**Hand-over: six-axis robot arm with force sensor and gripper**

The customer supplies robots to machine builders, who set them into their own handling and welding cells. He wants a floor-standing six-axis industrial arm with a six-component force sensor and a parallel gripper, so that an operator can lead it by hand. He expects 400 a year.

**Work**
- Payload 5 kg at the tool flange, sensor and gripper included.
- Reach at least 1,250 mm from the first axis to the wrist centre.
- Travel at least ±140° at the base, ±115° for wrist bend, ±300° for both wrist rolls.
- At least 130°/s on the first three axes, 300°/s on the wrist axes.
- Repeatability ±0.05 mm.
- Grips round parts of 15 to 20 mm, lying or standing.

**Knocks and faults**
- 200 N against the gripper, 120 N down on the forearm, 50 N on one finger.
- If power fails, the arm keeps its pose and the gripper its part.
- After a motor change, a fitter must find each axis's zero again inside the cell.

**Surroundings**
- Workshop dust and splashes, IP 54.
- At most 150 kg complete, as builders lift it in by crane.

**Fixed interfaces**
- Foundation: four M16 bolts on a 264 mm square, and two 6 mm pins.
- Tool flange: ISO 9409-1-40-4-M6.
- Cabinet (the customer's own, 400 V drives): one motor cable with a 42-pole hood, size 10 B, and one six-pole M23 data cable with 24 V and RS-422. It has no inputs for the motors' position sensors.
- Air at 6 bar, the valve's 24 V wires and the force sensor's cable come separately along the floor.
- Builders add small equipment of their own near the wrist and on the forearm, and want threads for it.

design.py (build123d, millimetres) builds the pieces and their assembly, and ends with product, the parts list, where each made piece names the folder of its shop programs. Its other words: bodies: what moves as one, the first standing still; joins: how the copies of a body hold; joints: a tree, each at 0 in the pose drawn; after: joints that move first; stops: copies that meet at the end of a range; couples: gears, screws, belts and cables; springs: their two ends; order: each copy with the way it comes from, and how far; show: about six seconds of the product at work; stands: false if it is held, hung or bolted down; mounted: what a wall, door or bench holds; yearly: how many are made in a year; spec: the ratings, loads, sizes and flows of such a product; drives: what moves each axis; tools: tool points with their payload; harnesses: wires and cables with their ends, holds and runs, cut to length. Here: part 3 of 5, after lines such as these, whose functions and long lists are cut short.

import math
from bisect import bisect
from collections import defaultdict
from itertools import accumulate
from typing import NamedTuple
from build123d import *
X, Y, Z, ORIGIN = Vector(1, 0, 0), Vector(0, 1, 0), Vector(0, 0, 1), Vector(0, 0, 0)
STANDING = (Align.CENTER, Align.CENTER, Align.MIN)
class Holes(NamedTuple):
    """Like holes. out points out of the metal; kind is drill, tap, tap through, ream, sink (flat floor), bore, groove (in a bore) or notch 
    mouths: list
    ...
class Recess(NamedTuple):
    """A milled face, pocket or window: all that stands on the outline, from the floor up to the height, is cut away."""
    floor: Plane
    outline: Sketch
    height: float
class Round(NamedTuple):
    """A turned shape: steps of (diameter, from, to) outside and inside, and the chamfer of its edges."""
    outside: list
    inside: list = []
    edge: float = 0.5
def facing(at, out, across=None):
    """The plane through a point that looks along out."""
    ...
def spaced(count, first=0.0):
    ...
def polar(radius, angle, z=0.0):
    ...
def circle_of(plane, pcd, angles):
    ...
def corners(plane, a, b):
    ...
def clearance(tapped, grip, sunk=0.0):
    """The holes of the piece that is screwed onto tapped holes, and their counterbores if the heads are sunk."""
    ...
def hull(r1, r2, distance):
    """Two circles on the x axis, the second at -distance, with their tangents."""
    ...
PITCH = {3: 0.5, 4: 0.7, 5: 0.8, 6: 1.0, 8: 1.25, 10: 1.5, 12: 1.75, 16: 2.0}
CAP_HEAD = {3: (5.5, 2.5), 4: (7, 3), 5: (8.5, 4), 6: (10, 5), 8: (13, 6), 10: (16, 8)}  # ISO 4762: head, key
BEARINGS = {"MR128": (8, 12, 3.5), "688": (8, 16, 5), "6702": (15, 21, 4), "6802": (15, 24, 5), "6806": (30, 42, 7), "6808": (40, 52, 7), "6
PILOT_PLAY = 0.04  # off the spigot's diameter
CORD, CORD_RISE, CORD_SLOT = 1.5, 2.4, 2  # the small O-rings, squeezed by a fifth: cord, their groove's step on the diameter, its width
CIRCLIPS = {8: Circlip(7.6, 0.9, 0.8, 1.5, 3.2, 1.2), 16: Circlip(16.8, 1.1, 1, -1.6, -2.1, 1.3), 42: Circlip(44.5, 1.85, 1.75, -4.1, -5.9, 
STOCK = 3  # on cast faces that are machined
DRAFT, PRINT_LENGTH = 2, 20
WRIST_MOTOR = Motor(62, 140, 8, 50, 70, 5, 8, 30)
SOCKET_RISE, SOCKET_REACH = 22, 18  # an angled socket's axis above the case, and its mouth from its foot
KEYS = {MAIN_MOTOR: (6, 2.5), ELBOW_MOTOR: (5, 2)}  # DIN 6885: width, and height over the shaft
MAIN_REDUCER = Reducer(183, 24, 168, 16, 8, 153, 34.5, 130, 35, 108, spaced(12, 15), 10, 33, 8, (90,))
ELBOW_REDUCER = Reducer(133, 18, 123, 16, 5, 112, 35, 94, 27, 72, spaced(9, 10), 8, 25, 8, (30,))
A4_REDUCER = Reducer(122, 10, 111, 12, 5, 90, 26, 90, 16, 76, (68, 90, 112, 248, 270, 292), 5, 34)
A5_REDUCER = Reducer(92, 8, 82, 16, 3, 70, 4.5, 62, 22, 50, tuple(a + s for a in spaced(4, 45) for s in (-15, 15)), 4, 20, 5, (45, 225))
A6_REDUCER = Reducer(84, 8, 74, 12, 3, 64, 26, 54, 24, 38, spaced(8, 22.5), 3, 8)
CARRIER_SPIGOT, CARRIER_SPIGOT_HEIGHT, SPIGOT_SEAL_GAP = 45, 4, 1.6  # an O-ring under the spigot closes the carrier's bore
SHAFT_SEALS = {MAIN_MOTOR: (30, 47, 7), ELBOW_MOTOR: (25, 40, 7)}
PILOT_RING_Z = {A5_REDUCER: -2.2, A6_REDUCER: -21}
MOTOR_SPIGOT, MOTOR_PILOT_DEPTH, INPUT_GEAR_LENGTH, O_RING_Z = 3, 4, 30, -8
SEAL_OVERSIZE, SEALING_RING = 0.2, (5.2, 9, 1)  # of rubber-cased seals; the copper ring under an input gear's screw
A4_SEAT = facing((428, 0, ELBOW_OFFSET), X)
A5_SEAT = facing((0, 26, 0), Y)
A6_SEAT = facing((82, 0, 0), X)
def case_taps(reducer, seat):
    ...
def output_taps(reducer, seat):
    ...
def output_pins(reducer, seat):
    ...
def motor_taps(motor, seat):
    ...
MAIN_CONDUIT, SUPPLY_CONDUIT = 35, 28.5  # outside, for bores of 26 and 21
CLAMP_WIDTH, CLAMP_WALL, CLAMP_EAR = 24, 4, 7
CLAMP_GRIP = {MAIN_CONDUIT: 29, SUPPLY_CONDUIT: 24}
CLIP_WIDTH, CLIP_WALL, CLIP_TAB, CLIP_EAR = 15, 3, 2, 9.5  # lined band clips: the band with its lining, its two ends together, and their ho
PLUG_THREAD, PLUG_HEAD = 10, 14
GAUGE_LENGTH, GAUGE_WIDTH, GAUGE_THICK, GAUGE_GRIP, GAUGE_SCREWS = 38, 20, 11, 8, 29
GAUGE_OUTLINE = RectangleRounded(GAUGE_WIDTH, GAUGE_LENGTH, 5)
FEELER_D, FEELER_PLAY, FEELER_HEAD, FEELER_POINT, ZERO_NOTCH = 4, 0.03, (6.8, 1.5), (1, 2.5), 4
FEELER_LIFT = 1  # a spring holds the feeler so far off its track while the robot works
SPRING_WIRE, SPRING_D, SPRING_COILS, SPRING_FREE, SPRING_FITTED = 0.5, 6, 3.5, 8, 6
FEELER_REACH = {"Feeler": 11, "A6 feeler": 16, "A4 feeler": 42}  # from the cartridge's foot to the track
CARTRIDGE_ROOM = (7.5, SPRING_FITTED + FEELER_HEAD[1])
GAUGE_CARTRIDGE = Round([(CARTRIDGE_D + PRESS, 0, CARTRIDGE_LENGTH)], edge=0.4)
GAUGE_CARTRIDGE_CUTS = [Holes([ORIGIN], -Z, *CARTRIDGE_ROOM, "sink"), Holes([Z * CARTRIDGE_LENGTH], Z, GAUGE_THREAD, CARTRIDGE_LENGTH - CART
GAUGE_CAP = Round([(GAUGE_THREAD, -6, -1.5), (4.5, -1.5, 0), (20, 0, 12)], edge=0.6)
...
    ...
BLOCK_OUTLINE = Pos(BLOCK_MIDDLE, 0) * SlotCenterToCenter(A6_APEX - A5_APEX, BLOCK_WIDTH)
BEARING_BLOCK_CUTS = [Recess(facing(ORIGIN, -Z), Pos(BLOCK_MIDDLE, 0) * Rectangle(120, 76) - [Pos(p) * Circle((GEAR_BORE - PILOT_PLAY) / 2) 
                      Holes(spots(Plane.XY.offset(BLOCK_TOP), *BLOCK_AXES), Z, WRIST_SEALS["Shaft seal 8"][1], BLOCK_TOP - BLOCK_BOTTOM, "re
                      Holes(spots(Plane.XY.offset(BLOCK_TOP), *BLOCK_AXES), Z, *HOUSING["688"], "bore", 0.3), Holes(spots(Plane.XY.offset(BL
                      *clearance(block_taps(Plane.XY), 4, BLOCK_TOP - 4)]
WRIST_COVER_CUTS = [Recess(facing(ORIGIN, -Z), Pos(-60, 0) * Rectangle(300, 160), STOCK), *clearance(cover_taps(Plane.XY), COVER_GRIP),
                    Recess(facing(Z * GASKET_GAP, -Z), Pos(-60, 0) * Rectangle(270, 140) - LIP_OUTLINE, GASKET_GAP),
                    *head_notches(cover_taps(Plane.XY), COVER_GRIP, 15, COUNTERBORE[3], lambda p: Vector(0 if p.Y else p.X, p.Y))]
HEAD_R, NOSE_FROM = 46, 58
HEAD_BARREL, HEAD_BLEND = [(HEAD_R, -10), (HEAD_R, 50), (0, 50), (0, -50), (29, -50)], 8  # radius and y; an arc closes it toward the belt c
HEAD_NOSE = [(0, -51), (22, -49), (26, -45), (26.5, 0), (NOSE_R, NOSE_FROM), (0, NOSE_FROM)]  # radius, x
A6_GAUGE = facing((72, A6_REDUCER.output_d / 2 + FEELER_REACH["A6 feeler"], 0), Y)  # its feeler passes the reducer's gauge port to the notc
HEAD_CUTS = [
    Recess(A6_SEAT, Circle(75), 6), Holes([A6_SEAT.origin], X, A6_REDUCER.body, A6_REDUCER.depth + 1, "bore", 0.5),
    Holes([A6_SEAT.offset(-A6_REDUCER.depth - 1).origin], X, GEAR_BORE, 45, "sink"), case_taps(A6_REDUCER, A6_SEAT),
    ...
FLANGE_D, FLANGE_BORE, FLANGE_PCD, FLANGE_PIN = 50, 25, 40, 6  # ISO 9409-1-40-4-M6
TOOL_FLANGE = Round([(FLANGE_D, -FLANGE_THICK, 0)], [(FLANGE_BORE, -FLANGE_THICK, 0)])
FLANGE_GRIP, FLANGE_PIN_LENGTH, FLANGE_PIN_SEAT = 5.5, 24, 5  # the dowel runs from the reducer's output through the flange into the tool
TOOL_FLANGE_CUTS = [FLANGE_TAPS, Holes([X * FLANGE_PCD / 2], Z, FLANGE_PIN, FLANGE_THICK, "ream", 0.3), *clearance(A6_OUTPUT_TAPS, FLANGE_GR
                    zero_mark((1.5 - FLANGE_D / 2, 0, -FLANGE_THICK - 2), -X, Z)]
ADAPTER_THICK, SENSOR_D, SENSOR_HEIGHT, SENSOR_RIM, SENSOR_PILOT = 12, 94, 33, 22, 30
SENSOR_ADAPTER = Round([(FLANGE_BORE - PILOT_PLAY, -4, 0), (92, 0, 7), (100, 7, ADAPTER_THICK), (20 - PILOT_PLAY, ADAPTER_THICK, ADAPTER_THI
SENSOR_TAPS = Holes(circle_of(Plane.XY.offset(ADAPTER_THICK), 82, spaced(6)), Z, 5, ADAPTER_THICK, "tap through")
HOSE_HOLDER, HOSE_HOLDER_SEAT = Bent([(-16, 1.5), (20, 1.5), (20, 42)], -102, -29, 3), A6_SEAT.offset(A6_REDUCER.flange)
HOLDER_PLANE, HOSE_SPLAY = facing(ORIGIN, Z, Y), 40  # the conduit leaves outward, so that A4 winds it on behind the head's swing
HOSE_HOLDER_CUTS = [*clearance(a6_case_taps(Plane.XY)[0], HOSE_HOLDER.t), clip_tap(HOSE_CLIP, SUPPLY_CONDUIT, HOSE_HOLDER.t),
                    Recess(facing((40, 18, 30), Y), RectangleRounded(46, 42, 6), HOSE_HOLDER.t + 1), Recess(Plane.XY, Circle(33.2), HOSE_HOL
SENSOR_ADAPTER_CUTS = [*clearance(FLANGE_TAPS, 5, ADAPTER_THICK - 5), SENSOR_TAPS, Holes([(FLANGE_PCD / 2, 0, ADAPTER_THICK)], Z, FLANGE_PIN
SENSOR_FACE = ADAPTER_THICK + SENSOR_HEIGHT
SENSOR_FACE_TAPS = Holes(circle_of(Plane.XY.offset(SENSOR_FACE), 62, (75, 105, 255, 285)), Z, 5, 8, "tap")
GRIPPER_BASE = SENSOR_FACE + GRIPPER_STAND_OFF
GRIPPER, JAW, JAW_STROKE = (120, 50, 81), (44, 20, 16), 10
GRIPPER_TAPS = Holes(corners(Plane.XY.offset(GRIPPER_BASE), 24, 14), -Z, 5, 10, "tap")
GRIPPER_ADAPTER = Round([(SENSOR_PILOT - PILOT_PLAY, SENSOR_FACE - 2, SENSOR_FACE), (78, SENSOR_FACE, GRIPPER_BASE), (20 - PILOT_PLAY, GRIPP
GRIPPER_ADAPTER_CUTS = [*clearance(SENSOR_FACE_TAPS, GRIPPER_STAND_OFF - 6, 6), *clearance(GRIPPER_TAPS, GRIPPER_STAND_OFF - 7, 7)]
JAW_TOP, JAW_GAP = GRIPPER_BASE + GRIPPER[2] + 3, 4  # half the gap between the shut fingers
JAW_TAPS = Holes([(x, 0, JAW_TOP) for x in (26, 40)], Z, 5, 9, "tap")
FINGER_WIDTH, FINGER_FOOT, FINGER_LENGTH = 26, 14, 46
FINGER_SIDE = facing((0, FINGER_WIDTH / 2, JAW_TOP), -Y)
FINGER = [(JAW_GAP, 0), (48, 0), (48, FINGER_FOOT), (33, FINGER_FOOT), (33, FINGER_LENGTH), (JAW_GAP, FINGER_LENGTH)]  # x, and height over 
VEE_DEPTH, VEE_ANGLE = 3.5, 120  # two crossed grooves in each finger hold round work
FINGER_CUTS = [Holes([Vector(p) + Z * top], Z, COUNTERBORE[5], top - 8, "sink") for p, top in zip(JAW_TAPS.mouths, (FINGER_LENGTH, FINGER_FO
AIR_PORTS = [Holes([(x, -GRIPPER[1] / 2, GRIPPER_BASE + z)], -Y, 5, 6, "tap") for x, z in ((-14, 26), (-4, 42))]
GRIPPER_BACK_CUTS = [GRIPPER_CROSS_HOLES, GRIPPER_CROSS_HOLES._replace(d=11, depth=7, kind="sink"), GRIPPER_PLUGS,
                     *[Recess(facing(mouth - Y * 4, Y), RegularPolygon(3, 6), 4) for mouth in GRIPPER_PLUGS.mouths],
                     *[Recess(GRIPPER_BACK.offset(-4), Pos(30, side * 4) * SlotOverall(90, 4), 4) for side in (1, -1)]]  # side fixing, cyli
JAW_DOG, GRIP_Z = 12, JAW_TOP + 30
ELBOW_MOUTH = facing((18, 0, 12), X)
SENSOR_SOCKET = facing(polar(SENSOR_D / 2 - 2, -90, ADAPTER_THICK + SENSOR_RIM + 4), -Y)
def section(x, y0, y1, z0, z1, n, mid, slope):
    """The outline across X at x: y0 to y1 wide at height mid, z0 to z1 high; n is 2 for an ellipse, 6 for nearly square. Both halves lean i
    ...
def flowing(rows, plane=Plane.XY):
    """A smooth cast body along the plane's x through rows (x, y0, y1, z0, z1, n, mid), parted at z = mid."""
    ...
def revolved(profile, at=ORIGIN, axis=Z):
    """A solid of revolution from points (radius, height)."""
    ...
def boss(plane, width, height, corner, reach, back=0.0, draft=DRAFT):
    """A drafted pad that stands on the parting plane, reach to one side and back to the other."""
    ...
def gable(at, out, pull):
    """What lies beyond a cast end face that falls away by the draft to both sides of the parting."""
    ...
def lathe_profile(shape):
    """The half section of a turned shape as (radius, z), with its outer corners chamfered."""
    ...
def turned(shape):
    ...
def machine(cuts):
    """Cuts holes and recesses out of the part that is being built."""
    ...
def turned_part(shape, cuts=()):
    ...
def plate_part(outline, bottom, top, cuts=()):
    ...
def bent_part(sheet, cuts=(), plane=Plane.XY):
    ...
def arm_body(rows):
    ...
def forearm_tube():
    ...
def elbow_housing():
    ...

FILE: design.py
def forearm_core():
    """The belt room and the long hollow, joined through the bulkhead and open at both ends."""
    with BuildPart() as core:
        add(arm_body(BELT_ROOM_ROWS))
        add(revolved([(0, -160), (18, -160), (18, 300), (25, 300), (25, ARM_NOSE + 50), (0, ARM_NOSE + 52)], ARM_LINE.origin, X))
        add(arm_body(ARM_ROOM_ROWS))
    return core.part


def make_forearm():
    with BuildPart() as arm:
        add(forearm_tube())
        add(elbow_housing())
        add(forearm_core(), mode=Mode.SUBTRACT)
        add(revolved(ELBOW_CHAMBER, ORIGIN, Y), mode=Mode.SUBTRACT)
        machine(ARM_CUTS)
    return arm.part


def fork_casting():
    with BuildPart() as fork:
        with BuildSketch(COVER_SEAT.offset(6)):
            add(CHEEK_OUTLINE)
        extrude(amount=CHEEK_RIM - BELT_CHEEK - 12)
        add(gable(COVER_SEAT.offset(4).origin, -Y, Z), mode=Mode.SUBTRACT)
        add(flowing([(x, y0, y1, -half, half, n, 0) for x, y0, y1, half, n in FORK_ROWS]))
        add(gable(X * (FORK_BASE - 4), -X, Z), mode=Mode.SUBTRACT)
        with BuildPart(mode=Mode.SUBTRACT):  # the gap between the cheeks, narrowest at the parting
            for z, stock in ((-60, 1.5), (0, 3.5), (60, 1.5)):
                with BuildSketch(facing((CROTCH + 65, (BELT_CHEEK + THIN_CHEEK) / 2, z), Z)):
                    RectangleRounded(130 - 2 * stock, THIN_CHEEK - BELT_CHEEK - 2 * stock, 10)
            loft(ruled=True)
        add(boss(facing(HOLDER_PAD.offset(-5).origin, Z), 14, 12, 3, 22, 22))
        with BuildPart(mode=Mode.SUBTRACT):  # scoops
            for side in (1, -1):
                for along, radius in SCOOP:
                    with BuildSketch(facing(ORIGIN, X.rotate(Axis.Y, side * SCOOP_ANGLE)).offset(along)):
                        with Locations((15, 0)):
                            SlotCenterToCenter(30, 2 * radius)
                loft(ruled=True)
            Cylinder(CHEEK_R + 1, 200, rotation=(90, 0, 0), mode=Mode.SUBTRACT)
    return fork.part


def fork_core():
    """The gear room, open to the A4 face and to the belt cheek. A step in the front branch leaves the boss for the inner shaft's bearing."""
    with BuildPart() as core:
        add(revolved(GEAR_ROOM, ORIGIN, X))
        add([revolved([(0, 0), (14, 0), (14, 96), (0, 101)], X * apex, -Y) for apex in (A5_APEX, A6_APEX)])
        with Locations(X * A6_APEX):
            Box(FRONT_BOSS, FRONT_BOSS, GEAR_BORE, align=(Align.MIN, Align.CENTER, Align.CENTER), mode=Mode.SUBTRACT)
    return core.part


def make_wrist_fork():
    with BuildPart() as fork:
        add(fork_casting())
        add(fork_core(), mode=Mode.SUBTRACT)
        machine(FORK_CUTS)
    return fork.part


def head_skin():
    nose = revolved(HEAD_NOSE, ORIGIN, X)
    with BuildPart() as head:
        with BuildSketch():
            with BuildLine():
                Polyline(*HEAD_BARREL)
                TangentArc(HEAD_BARREL[0], HEAD_BARREL[-1], tangent=(0, -1))
            make_face()
        revolve(axis=Axis.Y)
        add(nose)
        fillet([edge for edge in head.edges(Select.NEW) if edge.center().X > 0], HEAD_BLEND)
        add([gable(A5_SEAT.offset(4).origin, Y, Z), gable(Y * (HEAD_SIDE - 4), -Y, Z)], mode=Mode.SUBTRACT)
        add(nose)
        add(revolved([(0, 0), (NOSE_R, 0), (NOSE_R, 30), (0, 30)], X * NOSE_FROM, X) - gable(A6_SEAT.offset(4).origin, X, Z))
        add(boss(facing(A6_GAUGE.offset(-7).origin, Z), GAUGE_WIDTH + 4, 19, 2, GAUGE_LENGTH / 2, GAUGE_LENGTH / 2))
    return head.part


def head_core():
    return revolved([(0, -62), (23, -60), (23, 60), (0, 62)], ORIGIN, Y)


def make_swivel_head():
    with BuildPart() as head:
        add(head_skin())
        add(head_core(), mode=Mode.SUBTRACT)
        machine(HEAD_CUTS)
    return head.part


def resolver_box_skin():
    with BuildPart() as box:
        add(boss(Plane.XY.offset(-STOCK), *RESOLVER_BOX, 8, RESOLVER_BOX_DEPTH + STOCK))
        fillet(box.edges().group_by(Axis.Z)[-1], 2)
    return box.part


def resolver_box_core():
    rim, room = Plane.XY.offset(-STOCK), RESOLVER_BOX_DEPTH - RESOLVER_BOX_WALL
    with BuildPart() as core:
        add(boss(rim, BOARD[0] + 7, BOARD[1] + 7, 4, room + STOCK, 20))
        add(boss(rim, BOARD[0] - 16, RESOLVER_BOX[1] - 2 * RESOLVER_BOX_WALL - 1, 4, room + STOCK, 20))
        for mouth in BOARD_TAPS.mouths:
            add(revolved([(0, -1.5), (4.5, -1.5), (5, room - BOARD_DEPTH + 1), (0, room - BOARD_DEPTH + 1)], mouth), mode=Mode.SUBTRACT)
    return core.part


def make_resolver_box():
    with BuildPart() as box:
        add(resolver_box_skin())
        add(resolver_box_core(), mode=Mode.SUBTRACT)
        machine(RESOLVER_BOX_CUTS)
    return box.part


def core_print(rim, outline):
    """The end of a core, which stands out of a casting's rim and seats in the mould."""
    with BuildPart() as end:
        with BuildSketch(rim):
            add(outline)
        extrude(amount=-PRINT_LENGTH, taper=DRAFT)
    return end.part


def cushion(plane, size, height, edge, draft=DRAFT):
    """A drafted block of (length, width, corner) that stands on the plane, with its far edge rounded."""
    with BuildPart() as block:
        with BuildSketch(plane):
            RectangleRounded(*size)
        extrude(amount=height, taper=draft)
        fillet(block.faces().sort_by(Axis(plane.origin, plane.z_dir))[-1].edges(), edge)
    return block.part


def terminal_box_skin():
    return cushion(facing(BOX_BACK.offset(STOCK).origin, X), BOX_SKIN, BOX_SIZE + 2 * STOCK, BOX_EDGE + STOCK, BOX_DRAFT)


def terminal_box_core():
    """The room inside, and the window to the resolver box."""
    flange = BOX_BACK.offset(-BOX_WALL)
    with BuildPart() as core:
        add(cushion(facing(flange.origin, X), BOX_ROOM, BOX_SIZE - 2 * BOX_WALL, BOX_EDGE - 1, BOX_DRAFT))
        with BuildSketch(flange):
            add(BOX_WINDOW)
        extrude(amount=70, taper=BOX_DRAFT)
    return core.part


def make_terminal_box():
    with BuildPart() as box:
        add(terminal_box_skin())
        add(terminal_box_core(), mode=Mode.SUBTRACT)
        machine(TERMINAL_BOX_CUTS)
    return box.part


def terminal_lid_skin():
    return cushion(Plane.XY.offset(-STOCK), LID, LID_HEIGHT + STOCK, LID_EDGE)


def terminal_lid_core():
    rim = Plane.XY.offset(-STOCK)
    return cushion(rim, LID_ROOM, LID_HEIGHT + STOCK - LID_SKIN, LID_SKIN) + core_print(rim, LID_OPENING)


def make_terminal_box_lid():
    with BuildPart() as lid:
        add(terminal_lid_skin())
        add(terminal_lid_core(), mode=Mode.SUBTRACT)
        machine(LID_CUTS)
    return lid.part


def valve_room(rim, height, edge):
    """The core of one half of the valve box; it leaves a post in each corner for the lid's screws."""
    plane, height = rim.offset(-STOCK), height + STOCK
    with BuildPart() as room:
        add(cushion(plane, VALVE_ROOM, height - VALVE_WALL, edge - VALVE_WALL))
        with BuildSketch(plane):
            with GridLocations(2 * VALVE_LID_SCREWS[0] + 2 * VALVE_POST, 2 * VALVE_LID_SCREWS[1] + 2 * VALVE_POST, 2, 2):
                RectangleRounded(4 * VALVE_POST, 4 * VALVE_POST, VALVE_POST)
        extrude(amount=height, taper=-DRAFT, mode=Mode.SUBTRACT)
        add(core_print(plane, VALVE_OPENING))
    return room.part


def valve_box_skin():
    rim, floor = facing(VALVE_RIM.offset(STOCK).origin, -Z), BOX_FLOOR + VALVE_FEET
    with BuildPart() as box:
        add(cushion(rim, VALVE_BOX, rim.origin.Z - floor, VALVE_BOX_EDGE))
        add([boss(facing((x, 0, floor + 1), -Z), *VALVE_FOOT, VALVE_FEET + STOCK) for x in PEDESTAL_X])
        add(gland_pad())
    return box.part

def gland_pad():
    return boss(facing((TOOL_GLAND.origin.X - 1.5, GLAND_PAD[0], VALVE_RIM.origin.Z + STOCK), -Z), 13, GLAND_PAD[1], 2, GLAND_PAD[2])


def valve_box_core():
    floor = BOX_FLOOR + VALVE_FEET
    with BuildPart() as core:
        add(valve_room(facing(VALVE_RIM.origin, -Z), VALVE_RIM.origin.Z - floor, VALVE_BOX_EDGE))
        add([boss(facing((p.X, p.Y, floor + 1), Z), 16, VALVE[0], 5, p.Z - floor + 1) for p in VALVE_TAPS.mouths], mode=Mode.SUBTRACT)
        add([boss(facing((x, 0, BOX_FLOOR), Z), *VALVE_FOOT, VALVE_BOX_GRIP + 2) for x in PEDESTAL_X], mode=Mode.SUBTRACT)
        add(gland_pad(), mode=Mode.SUBTRACT)
    return core.part


def make_valve_box():
    with BuildPart() as box:
        add(valve_box_skin())
        add(valve_box_core(), mode=Mode.SUBTRACT)
        machine(VALVE_BOX_CUTS)
    return box.part


def valve_lid_skin():
    return cushion(VALVE_RIM.offset(-STOCK), VALVE_BOX, VALVE_LID_HEIGHT + STOCK, VALVE_LID_EDGE)


def valve_lid_core():
    return valve_room(VALVE_RIM, VALVE_LID_HEIGHT, VALVE_LID_EDGE)


def make_valve_box_lid():
    with BuildPart() as lid:
        add(valve_lid_skin())
        add(valve_lid_core(), mode=Mode.SUBTRACT)
        machine(VALVE_LID_CUTS)
    return lid.part


def motor_plate_casting():
    _, high, wide, n = ARM_ROWS[0]
    with BuildPart() as plate:
        add(Solid.make_loft([section(-z, inset - high, high - inset, inset - wide, wide - inset, n, 0, 0).rotate(Axis.Y, 90) for z, inset in PLATE_ROWS]))
        add([revolved(PLATE_WINDOW, (seat.origin.X, 0, 0)) for seat in PLATE_MOTORS], mode=Mode.SUBTRACT)
    return plate.part


def make_motor_plate():
    with BuildPart() as plate:
        add(motor_plate_casting())
        machine(MOTOR_PLATE_CUTS)
    return plate.part


def cover_dome(rows):
    with BuildPart() as dome:
        for z, inset in rows:
            outline = hull(CHEEK_R - inset, CHEEK_TAIL_R - inset, -A5_APEX)
            with BuildSketch(Plane.XY.offset(z)):
                add(outline)
        loft()
    return dome.part


def wrist_cover_core():
    z, inset = COVER_ROOM_ROWS[0]
    return cover_dome(COVER_ROOM_ROWS) + core_print(Plane.XY.offset(z), hull(CHEEK_R - inset, CHEEK_TAIL_R - inset, -A5_APEX))


def make_wrist_cover():
    with BuildPart() as cover:
        add(cover_dome(COVER_ROWS))
        add(wrist_cover_core(), mode=Mode.SUBTRACT)
        machine(WRIST_COVER_CUTS)
    return cover.part


# ================================================================ Sheet
def make_drum_shell(start, end):
    with BuildPart() as drum:
        with BuildSketch(facing(ORIGIN, polar(1, start - 90), polar(1, start))):
            with Locations((DRUM_R - DRUM_THICK, FOOT_THICK)):
                Rectangle(DRUM_THICK, DRUM_TOP - FOOT_THICK, align=Align.MIN)
        revolve(axis=Axis.Z, revolution_arc=end - start)
        with BuildSketch():
            Polygon(ORIGIN, *[polar(2 * DRUM_R, angle) for angle in DRUM_NOTCH], align=None)
        extrude(amount=DRUM_NOTCH_TOP, mode=Mode.SUBTRACT)
        machine([clearance(taps, DRUM_THICK)[0]._replace(depth=2 * DRUM_THICK) for taps in DRUM_TAPS])
    return drum.part


def make_notch_post():
    return bent_part(NOTCH_POST, [*NOTCH_POST_CUTS, zero_notch(POST_TRACK)])


def make_hose_holder():
    return bent_part(HOSE_HOLDER, HOSE_HOLDER_CUTS, HOLDER_PLANE)


def make_tie_bridge():
    return bent_part(TIE_BRIDGE, clearance(bridge_taps(Plane.XY), TIE_BRIDGE.t))


def make_link_bracket():
    return plate_part(LINK_BRACKET, 0, BRACKET_THICK, LINK_BRACKET_CUTS)


def elbow_bracket_outline():
    with BuildSketch() as outline:
        Polygon(*ELBOW_BRACKET, align=None)
        fillet(outline.vertices(), 6)
    return outline.sketch


def make_elbow_bracket():
    return plate_part(elbow_bracket_outline(), 0, BRACKET_THICK, ELBOW_BRACKET_CUTS)


def make_belt_cover():
    return plate_part(BELT_COVER_OUTLINE, 0, BELT_COVER[2], clearance(belt_cover_taps(Plane.XY), BELT_COVER[2]))


def make_gasket(outline, taps):
    return plate_part(outline, 0, GASKET_THICK, clearance(taps, GASKET_THICK))


def make_resolver_board():
    return plate_part(Rectangle(*BOARD), 0, BOARD_THICK, [Holes(corners(Plane.XY.offset(BOARD_THICK), *BOARD_HOLES), Z, 3.2, BOARD_THICK)])


# ================================================================ Milled
def base_stop_outline():
    with BuildSketch() as outline:
        Polygon(*[(x, -y) for x, y in STOP_END], *STOP_END[::-1], align=None)
        fillet(outline.vertices(), 1)
    return outline.sketch


def make_base_stop():
    return plate_part(base_stop_outline(), -STOP_HEIGHT / 2, STOP_HEIGHT / 2, BASE_STOP_CUTS)


def make_buffer_block():
    return plate_part(BUFFER_BLOCK_OUTLINE, -BUFFER_FOOT[2], BUFFER_STEM[1], BUFFER_BLOCK_CUTS)


def make_gauge_holder():
    return plate_part(GAUGE_OUTLINE, 0, GAUGE_THICK, GAUGE_HOLDER_CUTS)


def make_motor_spacer():
    return plate_part(SPACER_OUTLINE, -MOTOR_SPIGOT, SPACER_LENGTH, MOTOR_SPACER_CUTS)


def make_bearing_block():
    return plate_part(BLOCK_OUTLINE, BLOCK_BOTTOM, BLOCK_TOP, BEARING_BLOCK_CUTS)


def finger_outline():
    with BuildSketch() as side:
        Polygon(*FINGER, align=None)
        fillet(side.vertices().sort_by_distance(FINGER[3])[0], 4.5)
        fillet(side.vertices().group_by(Axis.Y)[-1], 2)
    return side.sketch


def make_finger():
    outline = finger_outline()
    with BuildPart() as finger:
        with BuildSketch(FINGER_SIDE):
            add(outline)
        extrude(amount=FINGER_WIDTH)
        half = 2 * VEE_DEPTH * math.tan(math.radians(VEE_ANGLE / 2))
        for way in (Y, Z):
            with BuildSketch(facing((JAW_GAP, 0, GRIP_Z), way)):
                Polygon((VEE_DEPTH, 0), (-VEE_DEPTH, half), (-VEE_DEPTH, -half), align=None)
            extrude(amount=FINGER_LENGTH, both=True, mode=Mode.SUBTRACT)
        machine(FINGER_CUTS)
    return finger.part


# ================================================================ Turned
def make_wrist_root():
    return turned_part(WRIST_ROOT, WRIST_ROOT_CUTS)


def make_bearing_sleeve():
    return turned_part(BEARING_SLEEVE)


def trunnion_profile():
    _, (radius, _), *rest = lathe_profile(TRUNNION)
    return [(radius - TRUNNION_LEAD[0], TRUNNION_END), (radius, TRUNNION_END + TRUNNION_LEAD[1]), *rest]


def make_trunnion():
    with BuildPart() as trunnion:
        add(revolved(trunnion_profile()))
        machine(TRUNNION_CUTS)
    return trunnion.part


def make_idler_eccentric():
    return turned_part(IDLER_ECCENTRIC, IDLER_ECCENTRIC_CUTS)


def make_idler_roller():
    return turned_part(IDLER_ROLLER)


def make_gear_spacer():
    return turned_part(GEAR_SPACER)


def make_gauge_cartridge():
    return turned_part(GAUGE_CARTRIDGE, GAUGE_CARTRIDGE_CUTS)


def make_gauge_cap():
    return turned_part(GAUGE_CAP, [GAUGE_SLOT])


def feeler_profile(name):
    """The cartridge's foot is z = 0."""
    tip, stem, head, top = FEELER_LIFT - FEELER_REACH[name], (FEELER_D - FEELER_PLAY) / 2, FEELER_HEAD[0] / 2, CARTRIDGE_ROOM[1]
    return [(FEELER_POINT[0] / 2, tip), (stem, tip + FEELER_POINT[1]), (stem, SPRING_FITTED), (head, SPRING_FITTED), (head, top), (0, top), (0, tip)]


def make_feeler(name):
    with BuildPart() as feeler:
        add(revolved(feeler_profile(name)))
    return feeler.part


def make_feeler_spring():
    return make_ring(SPRING_D - 2 * SPRING_WIRE, SPRING_D, SPRING_FITTED)


def make_notch_pin():
    return turned_part(NOTCH_PIN, [zero_notch(Plane.XY)])


def make_tool_flange():
    return turned_part(TOOL_FLANGE, TOOL_FLANGE_CUTS)


def make_sensor_adapter():
    return turned_part(SENSOR_ADAPTER, SENSOR_ADAPTER_CUTS)


def make_gripper_adapter():
    return turned_part(GRIPPER_ADAPTER, GRIPPER_ADAPTER_CUTS)


def make_shaft(shaft, *cuts):
    return turned_part(shaft_shape(shaft), cuts)


def make_inner_shaft():
    clip = CIRCLIPS[INNER_D]
    return make_shaft(INNER_SHAFT, INNER_SHAFT_TAP, Recess(Plane.XY.offset(GEAR_CIRCLIP_Z), Circle(INNER_D) - Circle(clip.groove / 2), clip.slot))


def pulley_groove(teeth):
    """One tooth space, on the x axis."""
    mouth, floor, depth, corner = PULLEY_GROOVE
    tip = pitch_radius(teeth) - BELT_CORD
    with BuildSketch() as groove:
        Polygon((tip + 0.3, mouth / 2), (tip - depth, floor / 2), (tip - depth, -floor / 2), (tip + 0.3, -mouth / 2), align=None)
        fillet(groove.vertices().sort_by(Axis.X)[:2], corner)
    return groove.sketch


def make_pulley(teeth, bore):
    groove = pulley_groove(teeth)
    with BuildPart() as pulley:
        add(turned(pulley_blank(teeth, bore)))
        with BuildSketch():
            with PolarLocations(0, teeth):
                add(groove)
        extrude(amount=PULLEY_FACE, mode=Mode.SUBTRACT)
        machine(clamp_hub(bore, PULLEY_HUB_END))
    return pulley.part


# ================================================================ Bought: mitre gears
# Zerol teeth thrust away from the apex in both senses of rotation; their slight lengthwise curve is left out
CONE = MODULE * GEAR_TEETH / math.sqrt(2)  # from the apex to the pitch circle


def back_cone(height):
    """Radius and z of the point on a mitre gear's back cone that stands so far above the pitch circle."""
    return (CONE + height) / math.sqrt(2), (CONE - height) / math.sqrt(2)


def gear_blank(bore):
    tip, heel, hub = back_cone(MODULE), MODULE * GEAR_TEETH - GEAR_BACK, HUBS[bore][0] / 2
    return [(bore / 2, GEAR_FRONT + 0.3), (bore / 2 + 0.3, GEAR_FRONT), (GEAR_FRONT * tip[0] / tip[1], GEAR_FRONT), tip, *[(r, GEAR_BACK) for r in sorted({heel, hub}, reverse=True)],
            (hub, GEAR_END - 0.3), (hub - 0.3, GEAR_END), (bore / 2 + 0.3, GEAR_END), (bore / 2, GEAR_END - 0.3)]


def tooth_flank():
    """One flank of the tooth space on the x axis, from root to tip, on the back cone: the involute of the equivalent spur gear."""
    pressure = math.radians(PRESSURE_ANGLE)
    flank = []
    for height in (-1.25, -0.8, -0.4, 0, 0.4, 0.8, 1.2):
        angle = math.acos(min(1, CONE * math.cos(pressure) / (CONE + height * MODULE)))
        half = (math.pi * MODULE + GEAR_BACKLASH) / (4 * CONE) + math.tan(angle) - angle - math.tan(pressure) + pressure
        radius, z = back_cone(height * MODULE)
        flank.append(polar(radius, math.degrees(half) * math.sqrt(2), z))
    return flank


def make_mitre_gear(bore):
    flank = tooth_flank()
    outline = flank + [Vector(p.X, -p.Y, p.Z) for p in flank[::-1]]
    space = Solid.make_loft([Wire.make_polygon([p * (reach / (p.X + p.Z)) for p in outline]) for reach in (0.7 * CONE, 1.7 * CONE)], ruled=True)
    with BuildPart() as gear:
        add(revolved(gear_blank(bore)))
        with PolarLocations(0, GEAR_TEETH):
            add(space, mode=Mode.SUBTRACT)
        machine(clamp_hub(bore, GEAR_HUB_END))
    return gear.part


# ================================================================ Bought: motors and reducers
def motor_sockets(motor, way):
    """The mouths of the power socket and of the resolver socket."""
    feet = ((-14, 46), (14, 18)) if motor == WRIST_MOTOR else ((0, 64), (0, 20))
    return [facing(Vector(x, motor.square / 2 + SOCKET_RISE, motor.length - back) + way * SOCKET_REACH, way) for x, back in feet]


def motor_rooms(motor):
    """Bore of the case, and where stator, brake and resolver begin and end."""
    length = motor.length
    return motor.square - 14, (motor.flange + 10, round(0.58 * length)), (round(0.62 * length), round(0.76 * length)), (length - 16, length + 4)


def make_motor_case(motor, way):
    bore, _, brake, resolver = motor_rooms(motor)
    half, relief = motor.square / 2, motor.square / 2 - motor.pcd / math.sqrt(8) + 0.9 * motor.screw
    socket = 10 if motor == WRIST_MOTOR else 13
    with BuildPart() as case:
        with BuildSketch():
            RectangleRounded(motor.square, motor.square, motor.screw)
        extrude(amount=motor.flange)
        for top, inset in ((motor.length - 36, 0.5), (motor.length - 34, 1.5), (motor.length, 0)):
            with BuildSketch(case.faces().sort_by(Axis.Z)[-1]) as body:
                Rectangle(motor.square - 2 * inset, motor.square - 2 * inset)
                with GridLocations(motor.square, motor.square, 2, 2):
                    RectangleRounded(2 * relief, 2 * relief, 0.9 * motor.screw, mode=Mode.SUBTRACT)
                fillet([v for v in body.vertices() if max(abs(v.X), abs(v.Y)) > half - 2], 2)
            extrude(amount=top - case.part.bounding_box().max.Z)
        add(turned(Round([(motor.pilot - PILOT_PLAY, -MOTOR_SPIGOT, 1)])))
        add(turned(Round([(38, motor.length - 5, motor.length + (8 if motor == WRIST_MOTOR else 15))], edge=2.5)))
        for mouth in motor_sockets(motor, way):
            knee = mouth.offset(-SOCKET_REACH).origin
            add(facing(knee, Y) * turned(Round([(2 * socket + 3, -SOCKET_RISE - 2, 4 - SOCKET_RISE), (2 * socket, 4 - SOCKET_RISE, socket)], edge=3.5)))
            add(mouth * turned(Round([(2 * socket - 3, -SOCKET_REACH, 0)])))
        add(turned(Round([(motor.shaft + 0.1, -4, motor.flange), (bore, motor.flange, brake[1]), (motor.shaft + 0.1, brake[1], resolver[0]), (32, *resolver)], edge=0)), mode=Mode.SUBTRACT)
        machine(clearance(motor_taps(motor, Plane.XY), motor.flange))
        heads = corners(Plane.XY.offset(motor.length), half - motor.screw, half - relief - motor.screw)  # the end cap's screws
        machine([Holes(heads, Z, motor.screw, 1, "sink"), Holes(heads, Z, motor.screw / 2, 3, "sink")])
    return case.part


def make_motor_stator(motor):
    bore, (a, b), _, _ = motor_rooms(motor)
    return turned_part(Round([(bore - 6, a - 8, a), (bore, a, b - 8), (bore - 6, b - 8, b)], [(round(0.55 * bore) + 1, a - 8, b)], 1))


def make_motor_brake(motor):
    bore, _, (a, b), _ = motor_rooms(motor)
    return turned_part(Round([(bore - 8, a + 4.3, b - 3), (bore, b - 3, b)], [(motor.shaft + 8, a + 4.3, b)]))


def make_motor_resolver(motor):
    a, b = motor_rooms(motor)[3]
    return turned_part(Round([(32, a, b)], [(motor.shaft + 1, a, b)]))


def make_motor_rotor(motor):
    bore, (a, b), brake, resolver = motor_rooms(motor)
    journal = motor.shaft + 4
    with BuildPart() as rotor:
        add(turned(Round([(motor.shaft - SHAFT_PLAY, -motor.shaft_length, motor.flange + 0.1), (journal, motor.flange + 0.1, a), (round(0.55 * bore), a, b - 8), (journal, b - 8, brake[0]),
                          (bore - 8, brake[0], brake[0] + 4), (journal, brake[0] + 4, brake[1] - 0.1), (motor.shaft, brake[1] - 0.1, resolver[1] - 2)])))
        if motor in KEYS:
            with Locations((motor.shaft / 2, 0, 3 - motor.shaft_length)):
                Box(2 * KEYS[motor][1], KEYS[motor][0], motor.shaft_length - 10, align=STANDING)
            machine([rotor_tap(motor)])
    return rotor.part


def rotor_tap(motor):
    return Holes([Z * -motor.shaft_length], -Z, 5, 13, "tap")


def make_input_gear(motor):
    end = -motor.shaft_length
    with BuildPart() as gear:
        add(turned(Round([(22, end - INPUT_GEAR_LENGTH, end - 5), (SHAFT_SEALS[motor][0], end - 5, -3.5)], [(5.5, end - INPUT_GEAR_LENGTH, end), (motor.shaft, end, -3.5)])))
        with Locations((motor.shaft / 2, 0, end)):
            Box(2 * KEYS[motor][1] + 0.6, KEYS[motor][0], motor.shaft_length, align=STANDING, mode=Mode.SUBTRACT)
    return gear.part


def flange_holes(reducer):
    return clearance(case_taps(reducer, Plane.XY), reducer.flange)


def make_cycloidal_case(r):
    pilot, groove = r.body - PILOT_PLAY, (O_RING_Z - 1.4, O_RING_Z + 1.4)
    return turned_part(Round([(pilot, -r.depth, groove[0]), (r.body - 3.2, *groove), (pilot, groove[1], 0), (r.od, 0, r.flange), (r.body, r.flange, r.output_z - 2)],
                             [(r.output_d + 0.1, -r.depth, 12 - r.depth), (r.output_d + 8.1, 12 - r.depth, r.output_z - 12), (r.output_d + 0.1, r.output_z - 12, r.output_z - 2)]), flange_holes(r))


def make_cycloidal_carrier(r):
    top = r.output_z + CARRIER_SPIGOT_HEIGHT
    return turned_part(Round([(r.output_d, -r.depth, 12.05 - r.depth), (r.output_d + 8, 12.05 - r.depth, r.output_z - 12.05), (r.output_d, r.output_z - 12.05, r.output_z), (CARRIER_SPIGOT - PILOT_PLAY, r.output_z, top)],
                             [(r.bore, -r.depth, top)]), [output_taps(r, Plane.XY), output_pins(r, Plane.XY)])


def make_wave_housing(r, upper, back, cuts, neck=()):
    """Circular spline and outer ring of the crossed-roller bearing."""
    top, race, low = r.output_z - 1, r.output_z - 10, neck[0][1] if neck else -r.depth
    levels = [-r.depth, *[PILOT_RING_Z[r] + side * CORD_SLOT / 2 for side in (-1, 1) if r in PILOT_RING_Z], 0]
    pilot = zip((r.body - PILOT_PLAY, r.body - CORD_RISE, r.body - PILOT_PLAY), levels, levels[1:])
    return turned_part(Round([*neck, *pilot, (r.od, 0, r.flange), (upper, r.flange, top)],
                             [(r.bore + 0.1, low, back), (min(r.output_d, r.body - 8) + 0.1, back, race - 3), (r.output_d + 4.1, race - 3, race + 3), (r.output_d + 0.1, race + 3, top)], 0.3), [*flange_holes(r), *cuts])


def make_wave_output(r, back, inside, spigot=(), cuts=()):
    """Flexspline and inner ring."""
    race = r.output_z - 10
    return turned_part(Round([(min(r.output_d, r.body - 8), back + 0.5, race - 2.95), (r.output_d + 4, race - 2.95, race + 2.95), (r.output_d, race + 2.95, r.output_z), *spigot], inside), [output_taps(r, Plane.XY), *cuts])


def make_a4_housing():
    return make_wave_housing(A4_REDUCER, 101, -20, [MARK_PIN_HOLE])


def make_a4_output():
    return make_wave_output(A4_REDUCER, -20, [(62, -19.5, -6), (A4_REDUCER.bore + 0.1, -6, 13), (42, 13, A4_REDUCER.output_z)])


def make_a4_wave_generator():
    end = OUTER_TUBE.end - A4_SEAT.origin.X
    return turned_part(Round([(HUBS[OUTER_D][0], A4_HUB_END.origin.Z, -26.1), (A4_REDUCER.bore, -26.1, -19.9), (61, -19.9, -7), (A4_REDUCER.bore, -7, 10)],
                             [(OUTER_D, A4_HUB_END.origin.Z, end), (BEARINGS["6702"][1] + 1, end, 10)]), clamp_hub(OUTER_D, A4_HUB_END))


def make_a5_housing():
    jacking = Holes(circle_of(Plane.XY.offset(A5_REDUCER.flange), A5_REDUCER.pcd, spaced(4)), Z, 3, A5_REDUCER.flange)
    return make_wave_housing(A5_REDUCER, 72, -2, [jacking])

def make_a5_output():
    return make_wave_output(A5_REDUCER, -2, [(50, -1.5, 9.1), (0, 9.1, A5_REDUCER.output_z)], cuts=[output_pins(A5_REDUCER, Plane.XY)])


def make_a5_wave_generator():
    with BuildPart() as cam:
        add(turned(Round([(A5_REDUCER.bore, -4, -1.9), (49, -1.9, 9)], [(INNER_D, -4, 9)])))
        with Locations((INNER_D / 2, 0, -4)):
            Box(SWIVEL_KEY[1], SWIVEL_KEY[1], 13, align=STANDING, mode=Mode.SUBTRACT)
    return cam.part


def make_a6_housing():
    port = Holes([(A6_REDUCER.body / 2, 0, A6_GAUGE.origin.X - A6_SEAT.origin.X)], X, FEELER_D + 0.5, 6)
    return make_wave_housing(A6_REDUCER, 66, -22, [port], [(30, -52.5, -A6_REDUCER.depth)])


def make_a6_output():
    top = A6_REDUCER.output_z + 2
    return make_wave_output(A6_REDUCER, -22, [(43, -21.5, -12.9), (0, -12.9, top)], [(FLANGE_BORE - PILOT_PLAY, A6_REDUCER.output_z, top)],
                            [Holes([(FLANGE_PCD / 2, 0, A6_REDUCER.output_z)], Z, FLANGE_PIN, FLANGE_PIN_SEAT, "ream"),
                             zero_notch(facing((0, A6_REDUCER.output_d / 2, A6_GAUGE.origin.X - A6_SEAT.origin.X), Y))])


def make_a6_wave_generator():
    tip, shoulder = (x - A6_SEAT.origin.X for x in (14, GEAR_END + SHIM))
    return turned_part(Round([(INNER_D - SHAFT_PLAY, tip, shoulder), (11, shoulder, shoulder + 2), (INNER_D - SHAFT_PLAY, shoulder + 2, -21.9), (42, -21.9, -13)], edge=0.3))


def coupling_jaws(count):
    with BuildSketch() as jaws:
        with PolarLocations(0, count):
            Polygon(ORIGIN, polar(20, -25), polar(20, 25), align=None)
        Circle(HUBS[INNER_D][0] / 2, mode=Mode.INTERSECT)
        Circle(SPIDER_CORE / 2, mode=Mode.SUBTRACT)
    return jaws.sketch


def make_coupling_hub():
    jaws, face, end = coupling_jaws(2), COUPLING_GAP / 2, COUPLING_END.origin.Z
    with BuildPart() as hub:
        add(turned(Round([(HUBS[INNER_D][0], face, end)], [(INNER_D, face, end)], 0)))
        with BuildSketch(Plane.XY.offset(face)):
            add(jaws)
        extrude(amount=COUPLING_FLOAT - COUPLING_GAP)
        machine(clamp_hub(INNER_D, COUPLING_END))
    return hub.part


def make_coupling_spider():
    half = COUPLING_GAP / 2 - COUPLING_FLOAT
    return plate_part(Circle(HUBS[INNER_D][0] / 2 - 0.2) - coupling_jaws(4), -half, half)


# ================================================================ Bought: standard parts
def make_screw(kind, d, length):
    head, key = CAP_HEAD[d]
    height = {"cap": d, "button": 0.55 * d, "hexagon": 0.7 * d}[kind]
    tip = min(0.12 * d, 0.6)
    crown = {"cap": [(head / 2, 0), (head / 2, 0.9 * d), (head / 2 - 0.09 * d, d)], "button": [(0.9 * d + 0.1, 0), (0.9 * d + 0.1, 0.1 * d), (0.75 * d, 0.35 * d), (0.4 * d, height)]}.get(kind, [])
    with BuildPart() as screw:
        add(revolved([(0, -length), (d / 2 - tip, -length), (d / 2, tip - length), (d / 2, 0), *crown, (0, height if crown else 0)]))
        with BuildSketch(Plane.XY.offset(height)):
            RegularPolygon({"cap": key, "hexagon": head}.get(kind, d / 2) / 2, 6, major_radius=False)
        extrude(amount=-height if kind == "hexagon" else -0.45 * d, mode=Mode.ADD if kind == "hexagon" else Mode.SUBTRACT)
    return screw.part


def make_grommet(hole, wall, bundle):
    return turned_part(Round([(hole + 2, -3, 0), (hole, 0, wall), (hole + 6, wall, wall + 3)], [(bundle, -3, wall + 3)], 0.4))


def make_ring(bore, outside, width, edge=0.0):
    return turned_part(Round([(outside, 0, width)], [(bore, 0, width)], edge))


def make_swivel_key():
    return plate_part(SWIVEL_KEYWAY.outline, 0, SWIVEL_KEY[1])


def make_bearing_ring(number, inner):
    bore, outside, width = BEARINGS[number]
    split_d, step, race = bore + 0.32 * (outside - bore), min(1, (outside - bore) / 8), (0.3 * width, 0.7 * width)
    if inner:
        return turned_part(Round([(split_d, 0, race[0]), (split_d - step, *race), (split_d, race[1], width)], [(bore, 0, width)], 0))
    return turned_part(Round([(outside, 0, width)], [(split_d + 2 * step, 0, race[0] + 0.03), (split_d - step + 0.06, race[0] + 0.03, race[1] - 0.03), (split_d + 2 * step, race[1] - 0.03, width)], 0))


def make_o_ring(bore, cord):
    with BuildPart() as ring:
        Torus((bore + cord) / 2, cord / 2)
    return ring.part


def make_shaft_seal(bore, seat, width):
    """Its open side, which faces the lubricant, is z = 0."""
    lip, rim, across, along = (bore - SHAFT_PLAY) / 2, (seat + SEAL_OVERSIZE) / 2, min(1, (seat - bore) / 12), width / 7
    with BuildPart() as seal:
        add(revolved([(rim, 0), (rim, width), (lip + across, width), (lip, 2 * along), (lip + 2 * across, along), (lip + 3 * across, 5 * along), (rim - 2 * across, 5 * along), (rim - 2 * across, 0)]))
    return seal.part


def make_sealing_cap():
    return turned_part(SEALING_CAP)


def make_circlip(size):
    clip = CIRCLIPS[size]
    floor, eye = clip.groove / 2, (clip.groove + clip.lug) / 2
    angle = math.degrees((abs(clip.lug) + (1 if clip.lug > 0 else 0.25 * size)) / 2 / eye)
    with BuildPart() as ring:
        with BuildSketch():
            Circle(max(floor, floor + clip.wide))
            Circle(min(floor, floor + clip.wide), mode=Mode.SUBTRACT)
            Polygon(ORIGIN, polar(2 * size, -angle), polar(2 * size, angle), align=None, mode=Mode.SUBTRACT)
            with Locations(polar(eye, angle), polar(eye, -angle)):
                Circle(abs(clip.lug) / 2 - 0.02)
                Circle(clip.hole / 2, mode=Mode.SUBTRACT)
        extrude(amount=clip.thick)
    return ring.part


def make_dowel(d, length, *cuts):
    return turned_part(Round([(d, 0, length)]), cuts)


def make_oil_plug(head, height):
    with BuildPart() as plug:
        add(turned(Round([(PLUG_THREAD, -8, 0), (head, 0, height)])))
        with BuildSketch(Plane.XY.offset(height)):
            RegularPolygon(2.5, 6, major_radius=False)
        extrude(amount=-5, mode=Mode.SUBTRACT)
    return plug.part


def make_eyebolt():
    with BuildPart() as eye:
        add(revolved([(0, -20.5), (5.4, -20.5), (6, -20), (6, 0), (15, 0), (15, 4), (9, 11), (0, 11)]))
        with BuildPart():
            with Locations((0, 0, 26)):
                Torus(21, 6, rotation=(90, 0, 0))
            split(bisect_by=Plane.XY.offset(2))
    return eye.part


def make_buffer(d, length, thread):
    with BuildPart() as buffer:
        add(turned(Round([(thread, -1.5 * thread, 0), (d, 0, length)], edge=0)))
        fillet(buffer.edges().sort_by(Axis.Z)[-1], length // 4)
    return buffer.part


def belt_legs(teeth, distance, idler=None):
    """Clockwise from the first pulley, each straight run and the wheel that follows it: the run's length, centre, pitch radius, the angle where the belt meets it, and its wrap."""
    wheels = [(ORIGIN, pitch_radius(teeth[0])), *([(Vector(idler), IDLER_D / 2 + BELT_TOOTH[0][1] + BELT_CORD)] if idler else []), (X * distance, pitch_radius(teeth[1]))]
    runs = []
    for (a, r1), (b, r2) in zip(wheels, wheels[1:] + wheels[:1]):
        span = b - a
        runs.append((math.sqrt(span.length ** 2 - (r1 - r2) ** 2), b, r2, math.atan2(span.Y, span.X) + math.acos((r1 - r2) / span.length)))
    return [(*run, (run[3] - after[3]) % math.tau) for run, after in zip(runs, runs[1:] + runs[:1])]


def following_angle(teeth, distance, angle, idler=None):
    """The angle nearest to 0 at which the second pulley of a belt has a tooth space, when the first has one at the given angle."""
    legs, step = belt_legs(teeth, distance, idler), 360 / teeth[1]
    run, _, radius, meets, _ = legs[-2]
    between = run + sum(run + radius * wrap for run, _, radius, _, wrap in legs[:-2])
    return (math.degrees(meets - (pitch_radius(teeth[0]) * (legs[0][3] - math.radians(angle)) - between) / radius) + step / 2) % step - step / 2


def make_belt(teeth, distance, angle, idler=None):
    legs = belt_legs(teeth, distance, idler)
    length = sum(run + radius * wrap for run, _, radius, _, wrap in legs)
    count = round(length / BELT_PITCH)

    def along(s, height):
        s %= length
        for run, centre, radius, meets, wrap in legs:
            if s < run + radius * wrap:
                turn = math.degrees(meets - max(s - run, 0) / radius)
                return centre + polar(radius + height, turn) + polar(max(run - s, 0), turn + 90)
            s -= run + radius * wrap

    tooth = [(-u, depth) for u, depth in BELT_TOOTH[::-1]] + list(BELT_TOOTH)
    first = pitch_radius(teeth[0]) * (legs[0][3] - math.radians(angle))
    inside = [along(first + k * length / count + u, -BELT_CORD - depth) for k in range(count) for u, depth in tooth]
    bends = [[centre + polar(radius + BELT_BACK - BELT_CORD, math.degrees(meets - share * wrap)) for share in (1, 0.5, 0)] for _, centre, radius, meets, wrap in legs[::-1]]
    back = Wire([edge for bend, after in zip(bends, bends[1:] + bends[:1]) for edge in (Edge.make_three_point_arc(*bend), Edge.make_line(bend[2], after[0]))])
    return plate_part(Face(back, [Wire.make_polygon(inside)]), -BELT_WIDTH / 2, BELT_WIDTH / 2)


# ================================================================ Bought: electrical and pneumatic
def make_conduit_clamp(conduit):
    height = conduit + 2 * CLAMP_WALL
    with BuildPart() as clamp:
        with BuildSketch():
            RectangleRounded(conduit + 4 * CLAMP_EAR, CLAMP_WIDTH, 5)
        extrude(amount=height)
        with Locations((0, 0, height / 2)):
            Cylinder(conduit / 2, CLAMP_WIDTH, rotation=(90, 0, 0), mode=Mode.SUBTRACT)
            Box(conduit, CLAMP_WIDTH, 1, align=(Align.MIN, Align.CENTER, Align.CENTER), mode=Mode.SUBTRACT)
        machine(clearance(clamp_taps(Plane.XY, conduit, 0), CLAMP_GRIP[conduit], height - CLAMP_GRIP[conduit]))
    return clamp.part


def make_band_clip(conduit):
    middle = conduit / 2 + CLIP_WALL
    with BuildPart() as clip:
        with BuildSketch(Plane.XZ):
            Rectangle(conduit / 2 + CLIP_EAR + CLIP_WIDTH / 2, CLIP_TAB, align=Align.MIN)
            with Locations((0, middle)):
                Circle(middle)
                Circle(conduit / 2, mode=Mode.SUBTRACT)
        extrude(amount=CLIP_WIDTH / 2, both=True)
        fillet(clip.edges().filter_by(Axis.Z).group_by(Axis.X)[-1], 5)
        machine(clearance(clip_tap(Plane.XY, conduit, 0), CLIP_TAB))
    return clip.part


def make_conduit_gland():
    with BuildPart() as gland:
        with BuildSketch():
            RectangleRounded(2 * GLAND_SCREWS + 10, 2 * GLAND_SCREWS + 10, 4)
        extrude(amount=4)
        Cylinder(SUPPLY_CONDUIT / 2 + 4.5, GLAND_LENGTH, align=STANDING)
        Hole(SUPPLY_CONDUIT / 2)
        machine(clearance(gland_taps(Plane.XY), 4))
    return gland.part


def lock_pins(x, z):
    add([facing((side * x, 0, z), Y) * turned(Round([(LOCK_PIN, -LOCK_PIN_LENGTH / 2, LOCK_PIN_LENGTH / 2)])) for side in (1, -1)])


def make_motor_socket():
    with BuildPart() as socket:
        for size, bottom, top in (((93, 43), 0, 4), ((73, 43), 4, MOTOR_SOCKET_HEIGHT), ((57, 34), -MOTOR_SOCKET_BACK, 0)):
            with BuildSketch(Plane.XY.offset(bottom)):
                RectangleRounded(*size, 4)
            extrude(amount=top - bottom)
        lock_pins(*LEVER_PIVOT)
        machine(clearance(motor_socket_taps(Plane.XY), 4))
    return socket.part


def make_motor_plug():
    half, (back, down) = HOOD[0] / 2, HOOD_SLANT
    with BuildPart() as hood:
        with BuildSketch(Plane.XZ):
            Polygon((-half, 0), (half, 0), (half, HOOD[2]), (back - half, HOOD[2]), (-half, HOOD[2] - down), align=None)
        extrude(amount=HOOD[1] / 2, both=True)
        fillet([edge for edge in hood.edges() if edge.center().Z > 1], HOOD_EDGE)
        lock_pins(LEVER_CATCH[0], LEVER_CATCH[1] - MOTOR_SOCKET_HEIGHT)
        gland = facing((back / 2 - half, 0, HOOD[2] - down / 2), Vector(-down, 0, back).normalized())
        add(gland * turned(Round([(32, -3, 4), (27, 4, 12), (31, 12, 28)], edge=2)))
        with BuildSketch(gland.offset(4)):
            RegularPolygon(17, 6, major_radius=False)
        extrude(amount=6)
    return hood.part


def make_locking_lever():
    gap = HOOD[1] + 0.6
    with BuildPart() as lever:
        with BuildSketch(Plane.XZ) as side:
            Polygon(*LEVER_SIDE, align=None)
            fillet(side.vertices(), 3)
            with Locations(*[(x - LOCK_PIN, z) for x, z in (LEVER_PIVOT, LEVER_CATCH)]):
                SlotCenterToCenter(2 * LOCK_PIN, LOCK_PIN, mode=Mode.SUBTRACT)
        extrude(amount=gap / 2 + LEVER_THICK, both=True)
        Box(2 * (LEVER_SIDE[2][0] - LEVER_GRIP), gap, 2 * HOOD[2], mode=Mode.SUBTRACT)
    return lever.part


def make_data_socket():
    with BuildPart() as socket:
        with BuildSketch():
            RectangleRounded(26, 26, 3)
        extrude(amount=3)
        add(turned(Round([(19.8, -8, 1), (21, 1, 9), (23, 9, 20)], [(0, -8, 10), (19, 10, 20)])))
        machine(clearance(data_socket_taps(Plane.XY), 3))
    return socket.part


def make_solenoid_valve():
    with BuildPart() as valve:
        Box(*VALVE, align=STANDING)
        chamfer(valve.edges().filter_by(Axis.Y), 2)
        for port in VALVE_PORTS:
            add(port * turned(Round([(12, -13, 0)])))
        machine(clearance(Holes([VALVE_SEAT.to_local_coords(p) for p in VALVE_TAPS.mouths], Z, 4, 0), VALVE_GRIP, VALVE[2] - VALVE_GRIP))
    return valve.part


def make_force_sensor():
    with BuildPart() as sensor:
        add(turned(Round([(SENSOR_D, ADAPTER_THICK, ADAPTER_THICK + SENSOR_RIM), (72, ADAPTER_THICK + SENSOR_RIM, SENSOR_FACE)], edge=1)))
        add(SENSOR_SOCKET * turned(Round([(11, -12, 0)])))
        machine([*clearance(SENSOR_TAPS, SENSOR_RIM), SENSOR_FACE_TAPS, Holes([Z * ADAPTER_THICK], -Z, 20, 3, "bore", 0.5), Holes([Z * SENSOR_FACE], Z, SENSOR_PILOT, 3, "bore", 0.5)])
    return sensor.part


def jaw_section(play):
    with BuildSketch(Plane.YZ) as guide:
        with Locations((0, JAW_TOP - JAW[2] / 2)):
            Rectangle(JAW[1] + play, JAW[2] + play)
        with Locations((0, JAW_TOP - JAW[2] + 3)):
            Rectangle(JAW[1] + 8 + play, 6 + play)
    return guide.sketch


def make_gripper_body():
    with BuildPart() as body:
        with Locations((0, 0, GRIPPER_BASE)):
            Box(*GRIPPER, align=STANDING)
        chamfer(body.edges().filter_by(Axis.Y).group_by(Axis.Z)[0], 16)
        chamfer(body.edges().filter_by(Axis.X), 1)
        extrude(jaw_section(0.1), amount=GRIPPER[0], both=True, mode=Mode.SUBTRACT)
        with Locations(*[(side * (JAW_DOG + JAW_STROKE / 2), 0, JAW_TOP - JAW[2]) for side in (1, -1)]):
            Box(6 + JAW_STROKE, 8, 10, mode=Mode.SUBTRACT)
        machine([GRIPPER_TAPS, *AIR_PORTS, *GRIPPER_BACK_CUTS, Holes([Z * GRIPPER_BASE], -Z, 20, 3, "bore", 0.5)])
    return body.part


def make_gripper_jaw():
    with BuildPart() as jaw:
        extrude(Pos(JAW_GAP, 0, 0) * jaw_section(0), amount=JAW[0], dir=X)
        with Locations((JAW_DOG, 0, JAW_TOP - JAW[2])):
            Box(6, 6, 8)
        machine([JAW_TAPS])
    return jaw.part


def make_air_elbow():
    with BuildPart() as elbow:
        add(turned(Round([(5, -4, 0), (10, 0, ELBOW_MOUTH.origin.Z + 6)])))
        add(ELBOW_MOUTH * turned(Round([(11, -ELBOW_MOUTH.origin.X, 0)])))
    return elbow.part


# ================================================================ List of pieces
ORANGE, BLACK = "#e8701e paint", "black paint"


def threads(*cuts):
    return [{"male": False, "d": cut.d, "pitch": PITCH[cut.d], "from": list(Vector(p)), "to": list(Vector(p) - cut.out * cut.depth)}
            for cut in cuts if isinstance(cut, Holes) and cut.kind.startswith("tap") for p in cut.mouths]


def stud(d, top, bottom):
    return [{"male": True, "d": d, "pitch": PITCH[d], "from": [0, 0, top], "to": [0, 0, bottom]}]


def made(name, material, finish, *cuts, **more):
    return {name: {"folder": name.lower().replace(" ", "_"), "material": material, "finish": finish, "threads": threads(*cuts), **more}}


def bought(name, sold_as, material, finish, grams, *cuts, **more):
    return {name: {"bought": sold_as, "material": material, "finish": finish, "grams": grams, "threads": threads(*cuts), **more}}


def servo(name, cases, sold_as, grams, *cuts):
    parts = {}
    for case in cases:
        parts |= bought(case, sold_as, "aluminium", BLACK, grams[0])
    return (parts | bought(f"{name} stator", sold_as, "electrical steel", "copper", grams[1]) | bought(f"{name} rotor", sold_as, "steel", "bright steel", grams[2], *cuts)
            | bought(f"{name} brake", sold_as, "steel", "grey steel", grams[3]) | bought(f"{name} resolver", sold_as, "steel", "copper", grams[4]))


MAIN_UNIT = "two-stage cycloidal reducer, size 60, 121 to 1, 600 N m, with main bearings and input gear"
ELBOW_UNIT = "two-stage cycloidal reducer, size 25, 126 to 1, 245 N m, with main bearings and input gear"
A4_UNIT = "strain wave reducer, hollow unit 25 with crossed-roller bearing, 50 to 1, 39 N m"
A5_UNIT = "strain wave reducer, sealed flat unit 20 with input bearing and crossed-roller bearing, 80 to 1, 24 N m"
A6_UNIT = "strain wave reducer, sealed unit 17 with input shaft, crossed-roller bearing and gauge port, 50 to 1, 16 N m"
GRIPPER_UNIT = "pneumatic parallel gripper, double-acting cylinder, holds without air, size 100, 10 mm a jaw, 900 N at 6 bar"
CONNECTOR_UNIT = "heavy-duty connector 10 B, bulkhead housing with flange gasket, two locking levers and 42-pole insert, 230/400 V 10 A, and hood, IP65"
COUPLING_UNIT = "backlash-free plug-in jaw coupling 24 x 30 with clamp hubs, bores 8, 5 N m, 0.8 mm of end float"
CAST, BAR, SHEET = "aluminium A356", "aluminium 6061-T6", "steel DC01"
SMALL_O_RINGS = {"Gear room O-ring": GEAR_BORE, "A5 O-ring": A5_REDUCER.body - 2 * CORD, "A6 O-ring": A6_REDUCER.body - 2 * CORD, "Bearing O-ring": BEARINGS["6806"][1]}
PIECES = {
    **made("Base frame", "ductile iron", ORANGE, *BASE_CUTS, *DRUM_TAPS),
    **made("Column", CAST, ORANGE, *COLUMN_CUTS),
    **made("Link arm", CAST, ORANGE, *LINK_CUTS, *LINK_BUFFERS),
    **made("Forearm", CAST, ORANGE, *ARM_CUTS),
    **made("Wrist fork", CAST, ORANGE, *FORK_CUTS),
    **made("Swivel head", CAST, ORANGE, *HEAD_CUTS),
    **made("Resolver box", CAST, BLACK, *RESOLVER_BOX_CUTS),
    **made("Left drum shell", "mild steel S235", BLACK),
    **made("Right drum shell", "mild steel S235", BLACK),
    **made("Terminal box", CAST, BLACK, *TERMINAL_BOX_CUTS),
    **made("Terminal box lid", CAST, BLACK),
    **made("Valve box", CAST, BLACK, *VALVE_BOX_CUTS),
    **made("Valve box lid", CAST, BLACK),
    **made("Tie bridge", "mild steel S235", "zinc steel"),
    **made("Link bracket", "mild steel S235", BLACK, *LINK_BRACKET_CUTS),
    **made("Elbow bracket", "mild steel S235", BLACK, *ELBOW_BRACKET_CUTS),
    **made("Belt cover", SHEET, BLACK),
    **made("Wrist gasket", "rubber NBR", "light grey rubber"),
    **made("Lid gasket", "rubber NBR", "black rubber"),
    **made("Resolver gasket", "rubber NBR", "black rubber"),
    **made("Hose holder", "mild steel S235", "zinc steel", *HOSE_HOLDER_CUTS),
    **made("Resolver board", "FR4", "green"),
    **made("Base stop", "steel C45", "blackened steel"),
    **made("Buffer block", "steel C45", "blackened steel", *BUFFER_BLOCK_CUTS),
    **made("Gauge holder", BAR, "aluminium", *GAUGE_HOLDER_CUTS),
    **made("Gauge cartridge", "stainless steel 303", "stainless steel", *GAUGE_CARTRIDGE_CUTS),
    **made("Motor plate", CAST, ORANGE, *MOTOR_PLATE_CUTS),
    **made("Motor spacer", BAR, ORANGE, *MOTOR_SPACER_CUTS),
    **made("Bearing block", BAR, "aluminium"),
    **made("Wrist cover", CAST, ORANGE),
    **made("Finger", BAR, "aluminium"),
    **made("Wrist root", CAST, ORANGE, *WRIST_ROOT_CUTS),
    **made("Bearing sleeve", BAR, "aluminium"),
    **made("Trunnion", "steel C45", "bright steel", *TRUNNION_CUTS),
    **made("Idler eccentric", "steel C45", "bright steel"),
    **made("Tool flange", "alloy steel 42CrMo4", "blackened steel", *TOOL_FLANGE_CUTS),
    **made("Sensor adapter", BAR, "aluminium", *SENSOR_ADAPTER_CUTS),
    **made("Gripper adapter", BAR, "black anodised aluminium"),
    **bought("Main reducer case", MAIN_UNIT, "alloy steel", ORANGE, 3900),
    **bought("Main reducer carrier", MAIN_UNIT, "alloy steel", "bright steel", 5400, output_taps(MAIN_REDUCER, Plane.XY)),
    **bought("Main input gear", MAIN_UNIT, "alloy steel", "bright steel", 200),
    **bought("Elbow reducer case", ELBOW_UNIT, "alloy steel", "grey steel", 1600),
    **bought("Elbow reducer carrier", ELBOW_UNIT, "alloy steel", "bright steel", 2200, output_taps(ELBOW_REDUCER, Plane.XY)),
    **bought("Elbow input gear", ELBOW_UNIT, "alloy steel", "bright steel", 150),
    **bought("A4 reducer housing", A4_UNIT, "alloy steel", ORANGE, 850),
    **bought("A4 reducer output", A4_UNIT, "alloy steel", "bright steel", 700, output_taps(A4_REDUCER, Plane.XY)),
    **bought("A4 wave generator", A4_UNIT, "alloy steel", "bright steel", 350, hub_tap(OUTER_D, A4_HUB_END)),
    **bought("A5 reducer housing", A5_UNIT, "alloy steel", ORANGE, 330),
    **bought("A5 reducer output", A5_UNIT, "alloy steel", "bright steel", 300, output_taps(A5_REDUCER, Plane.XY)),
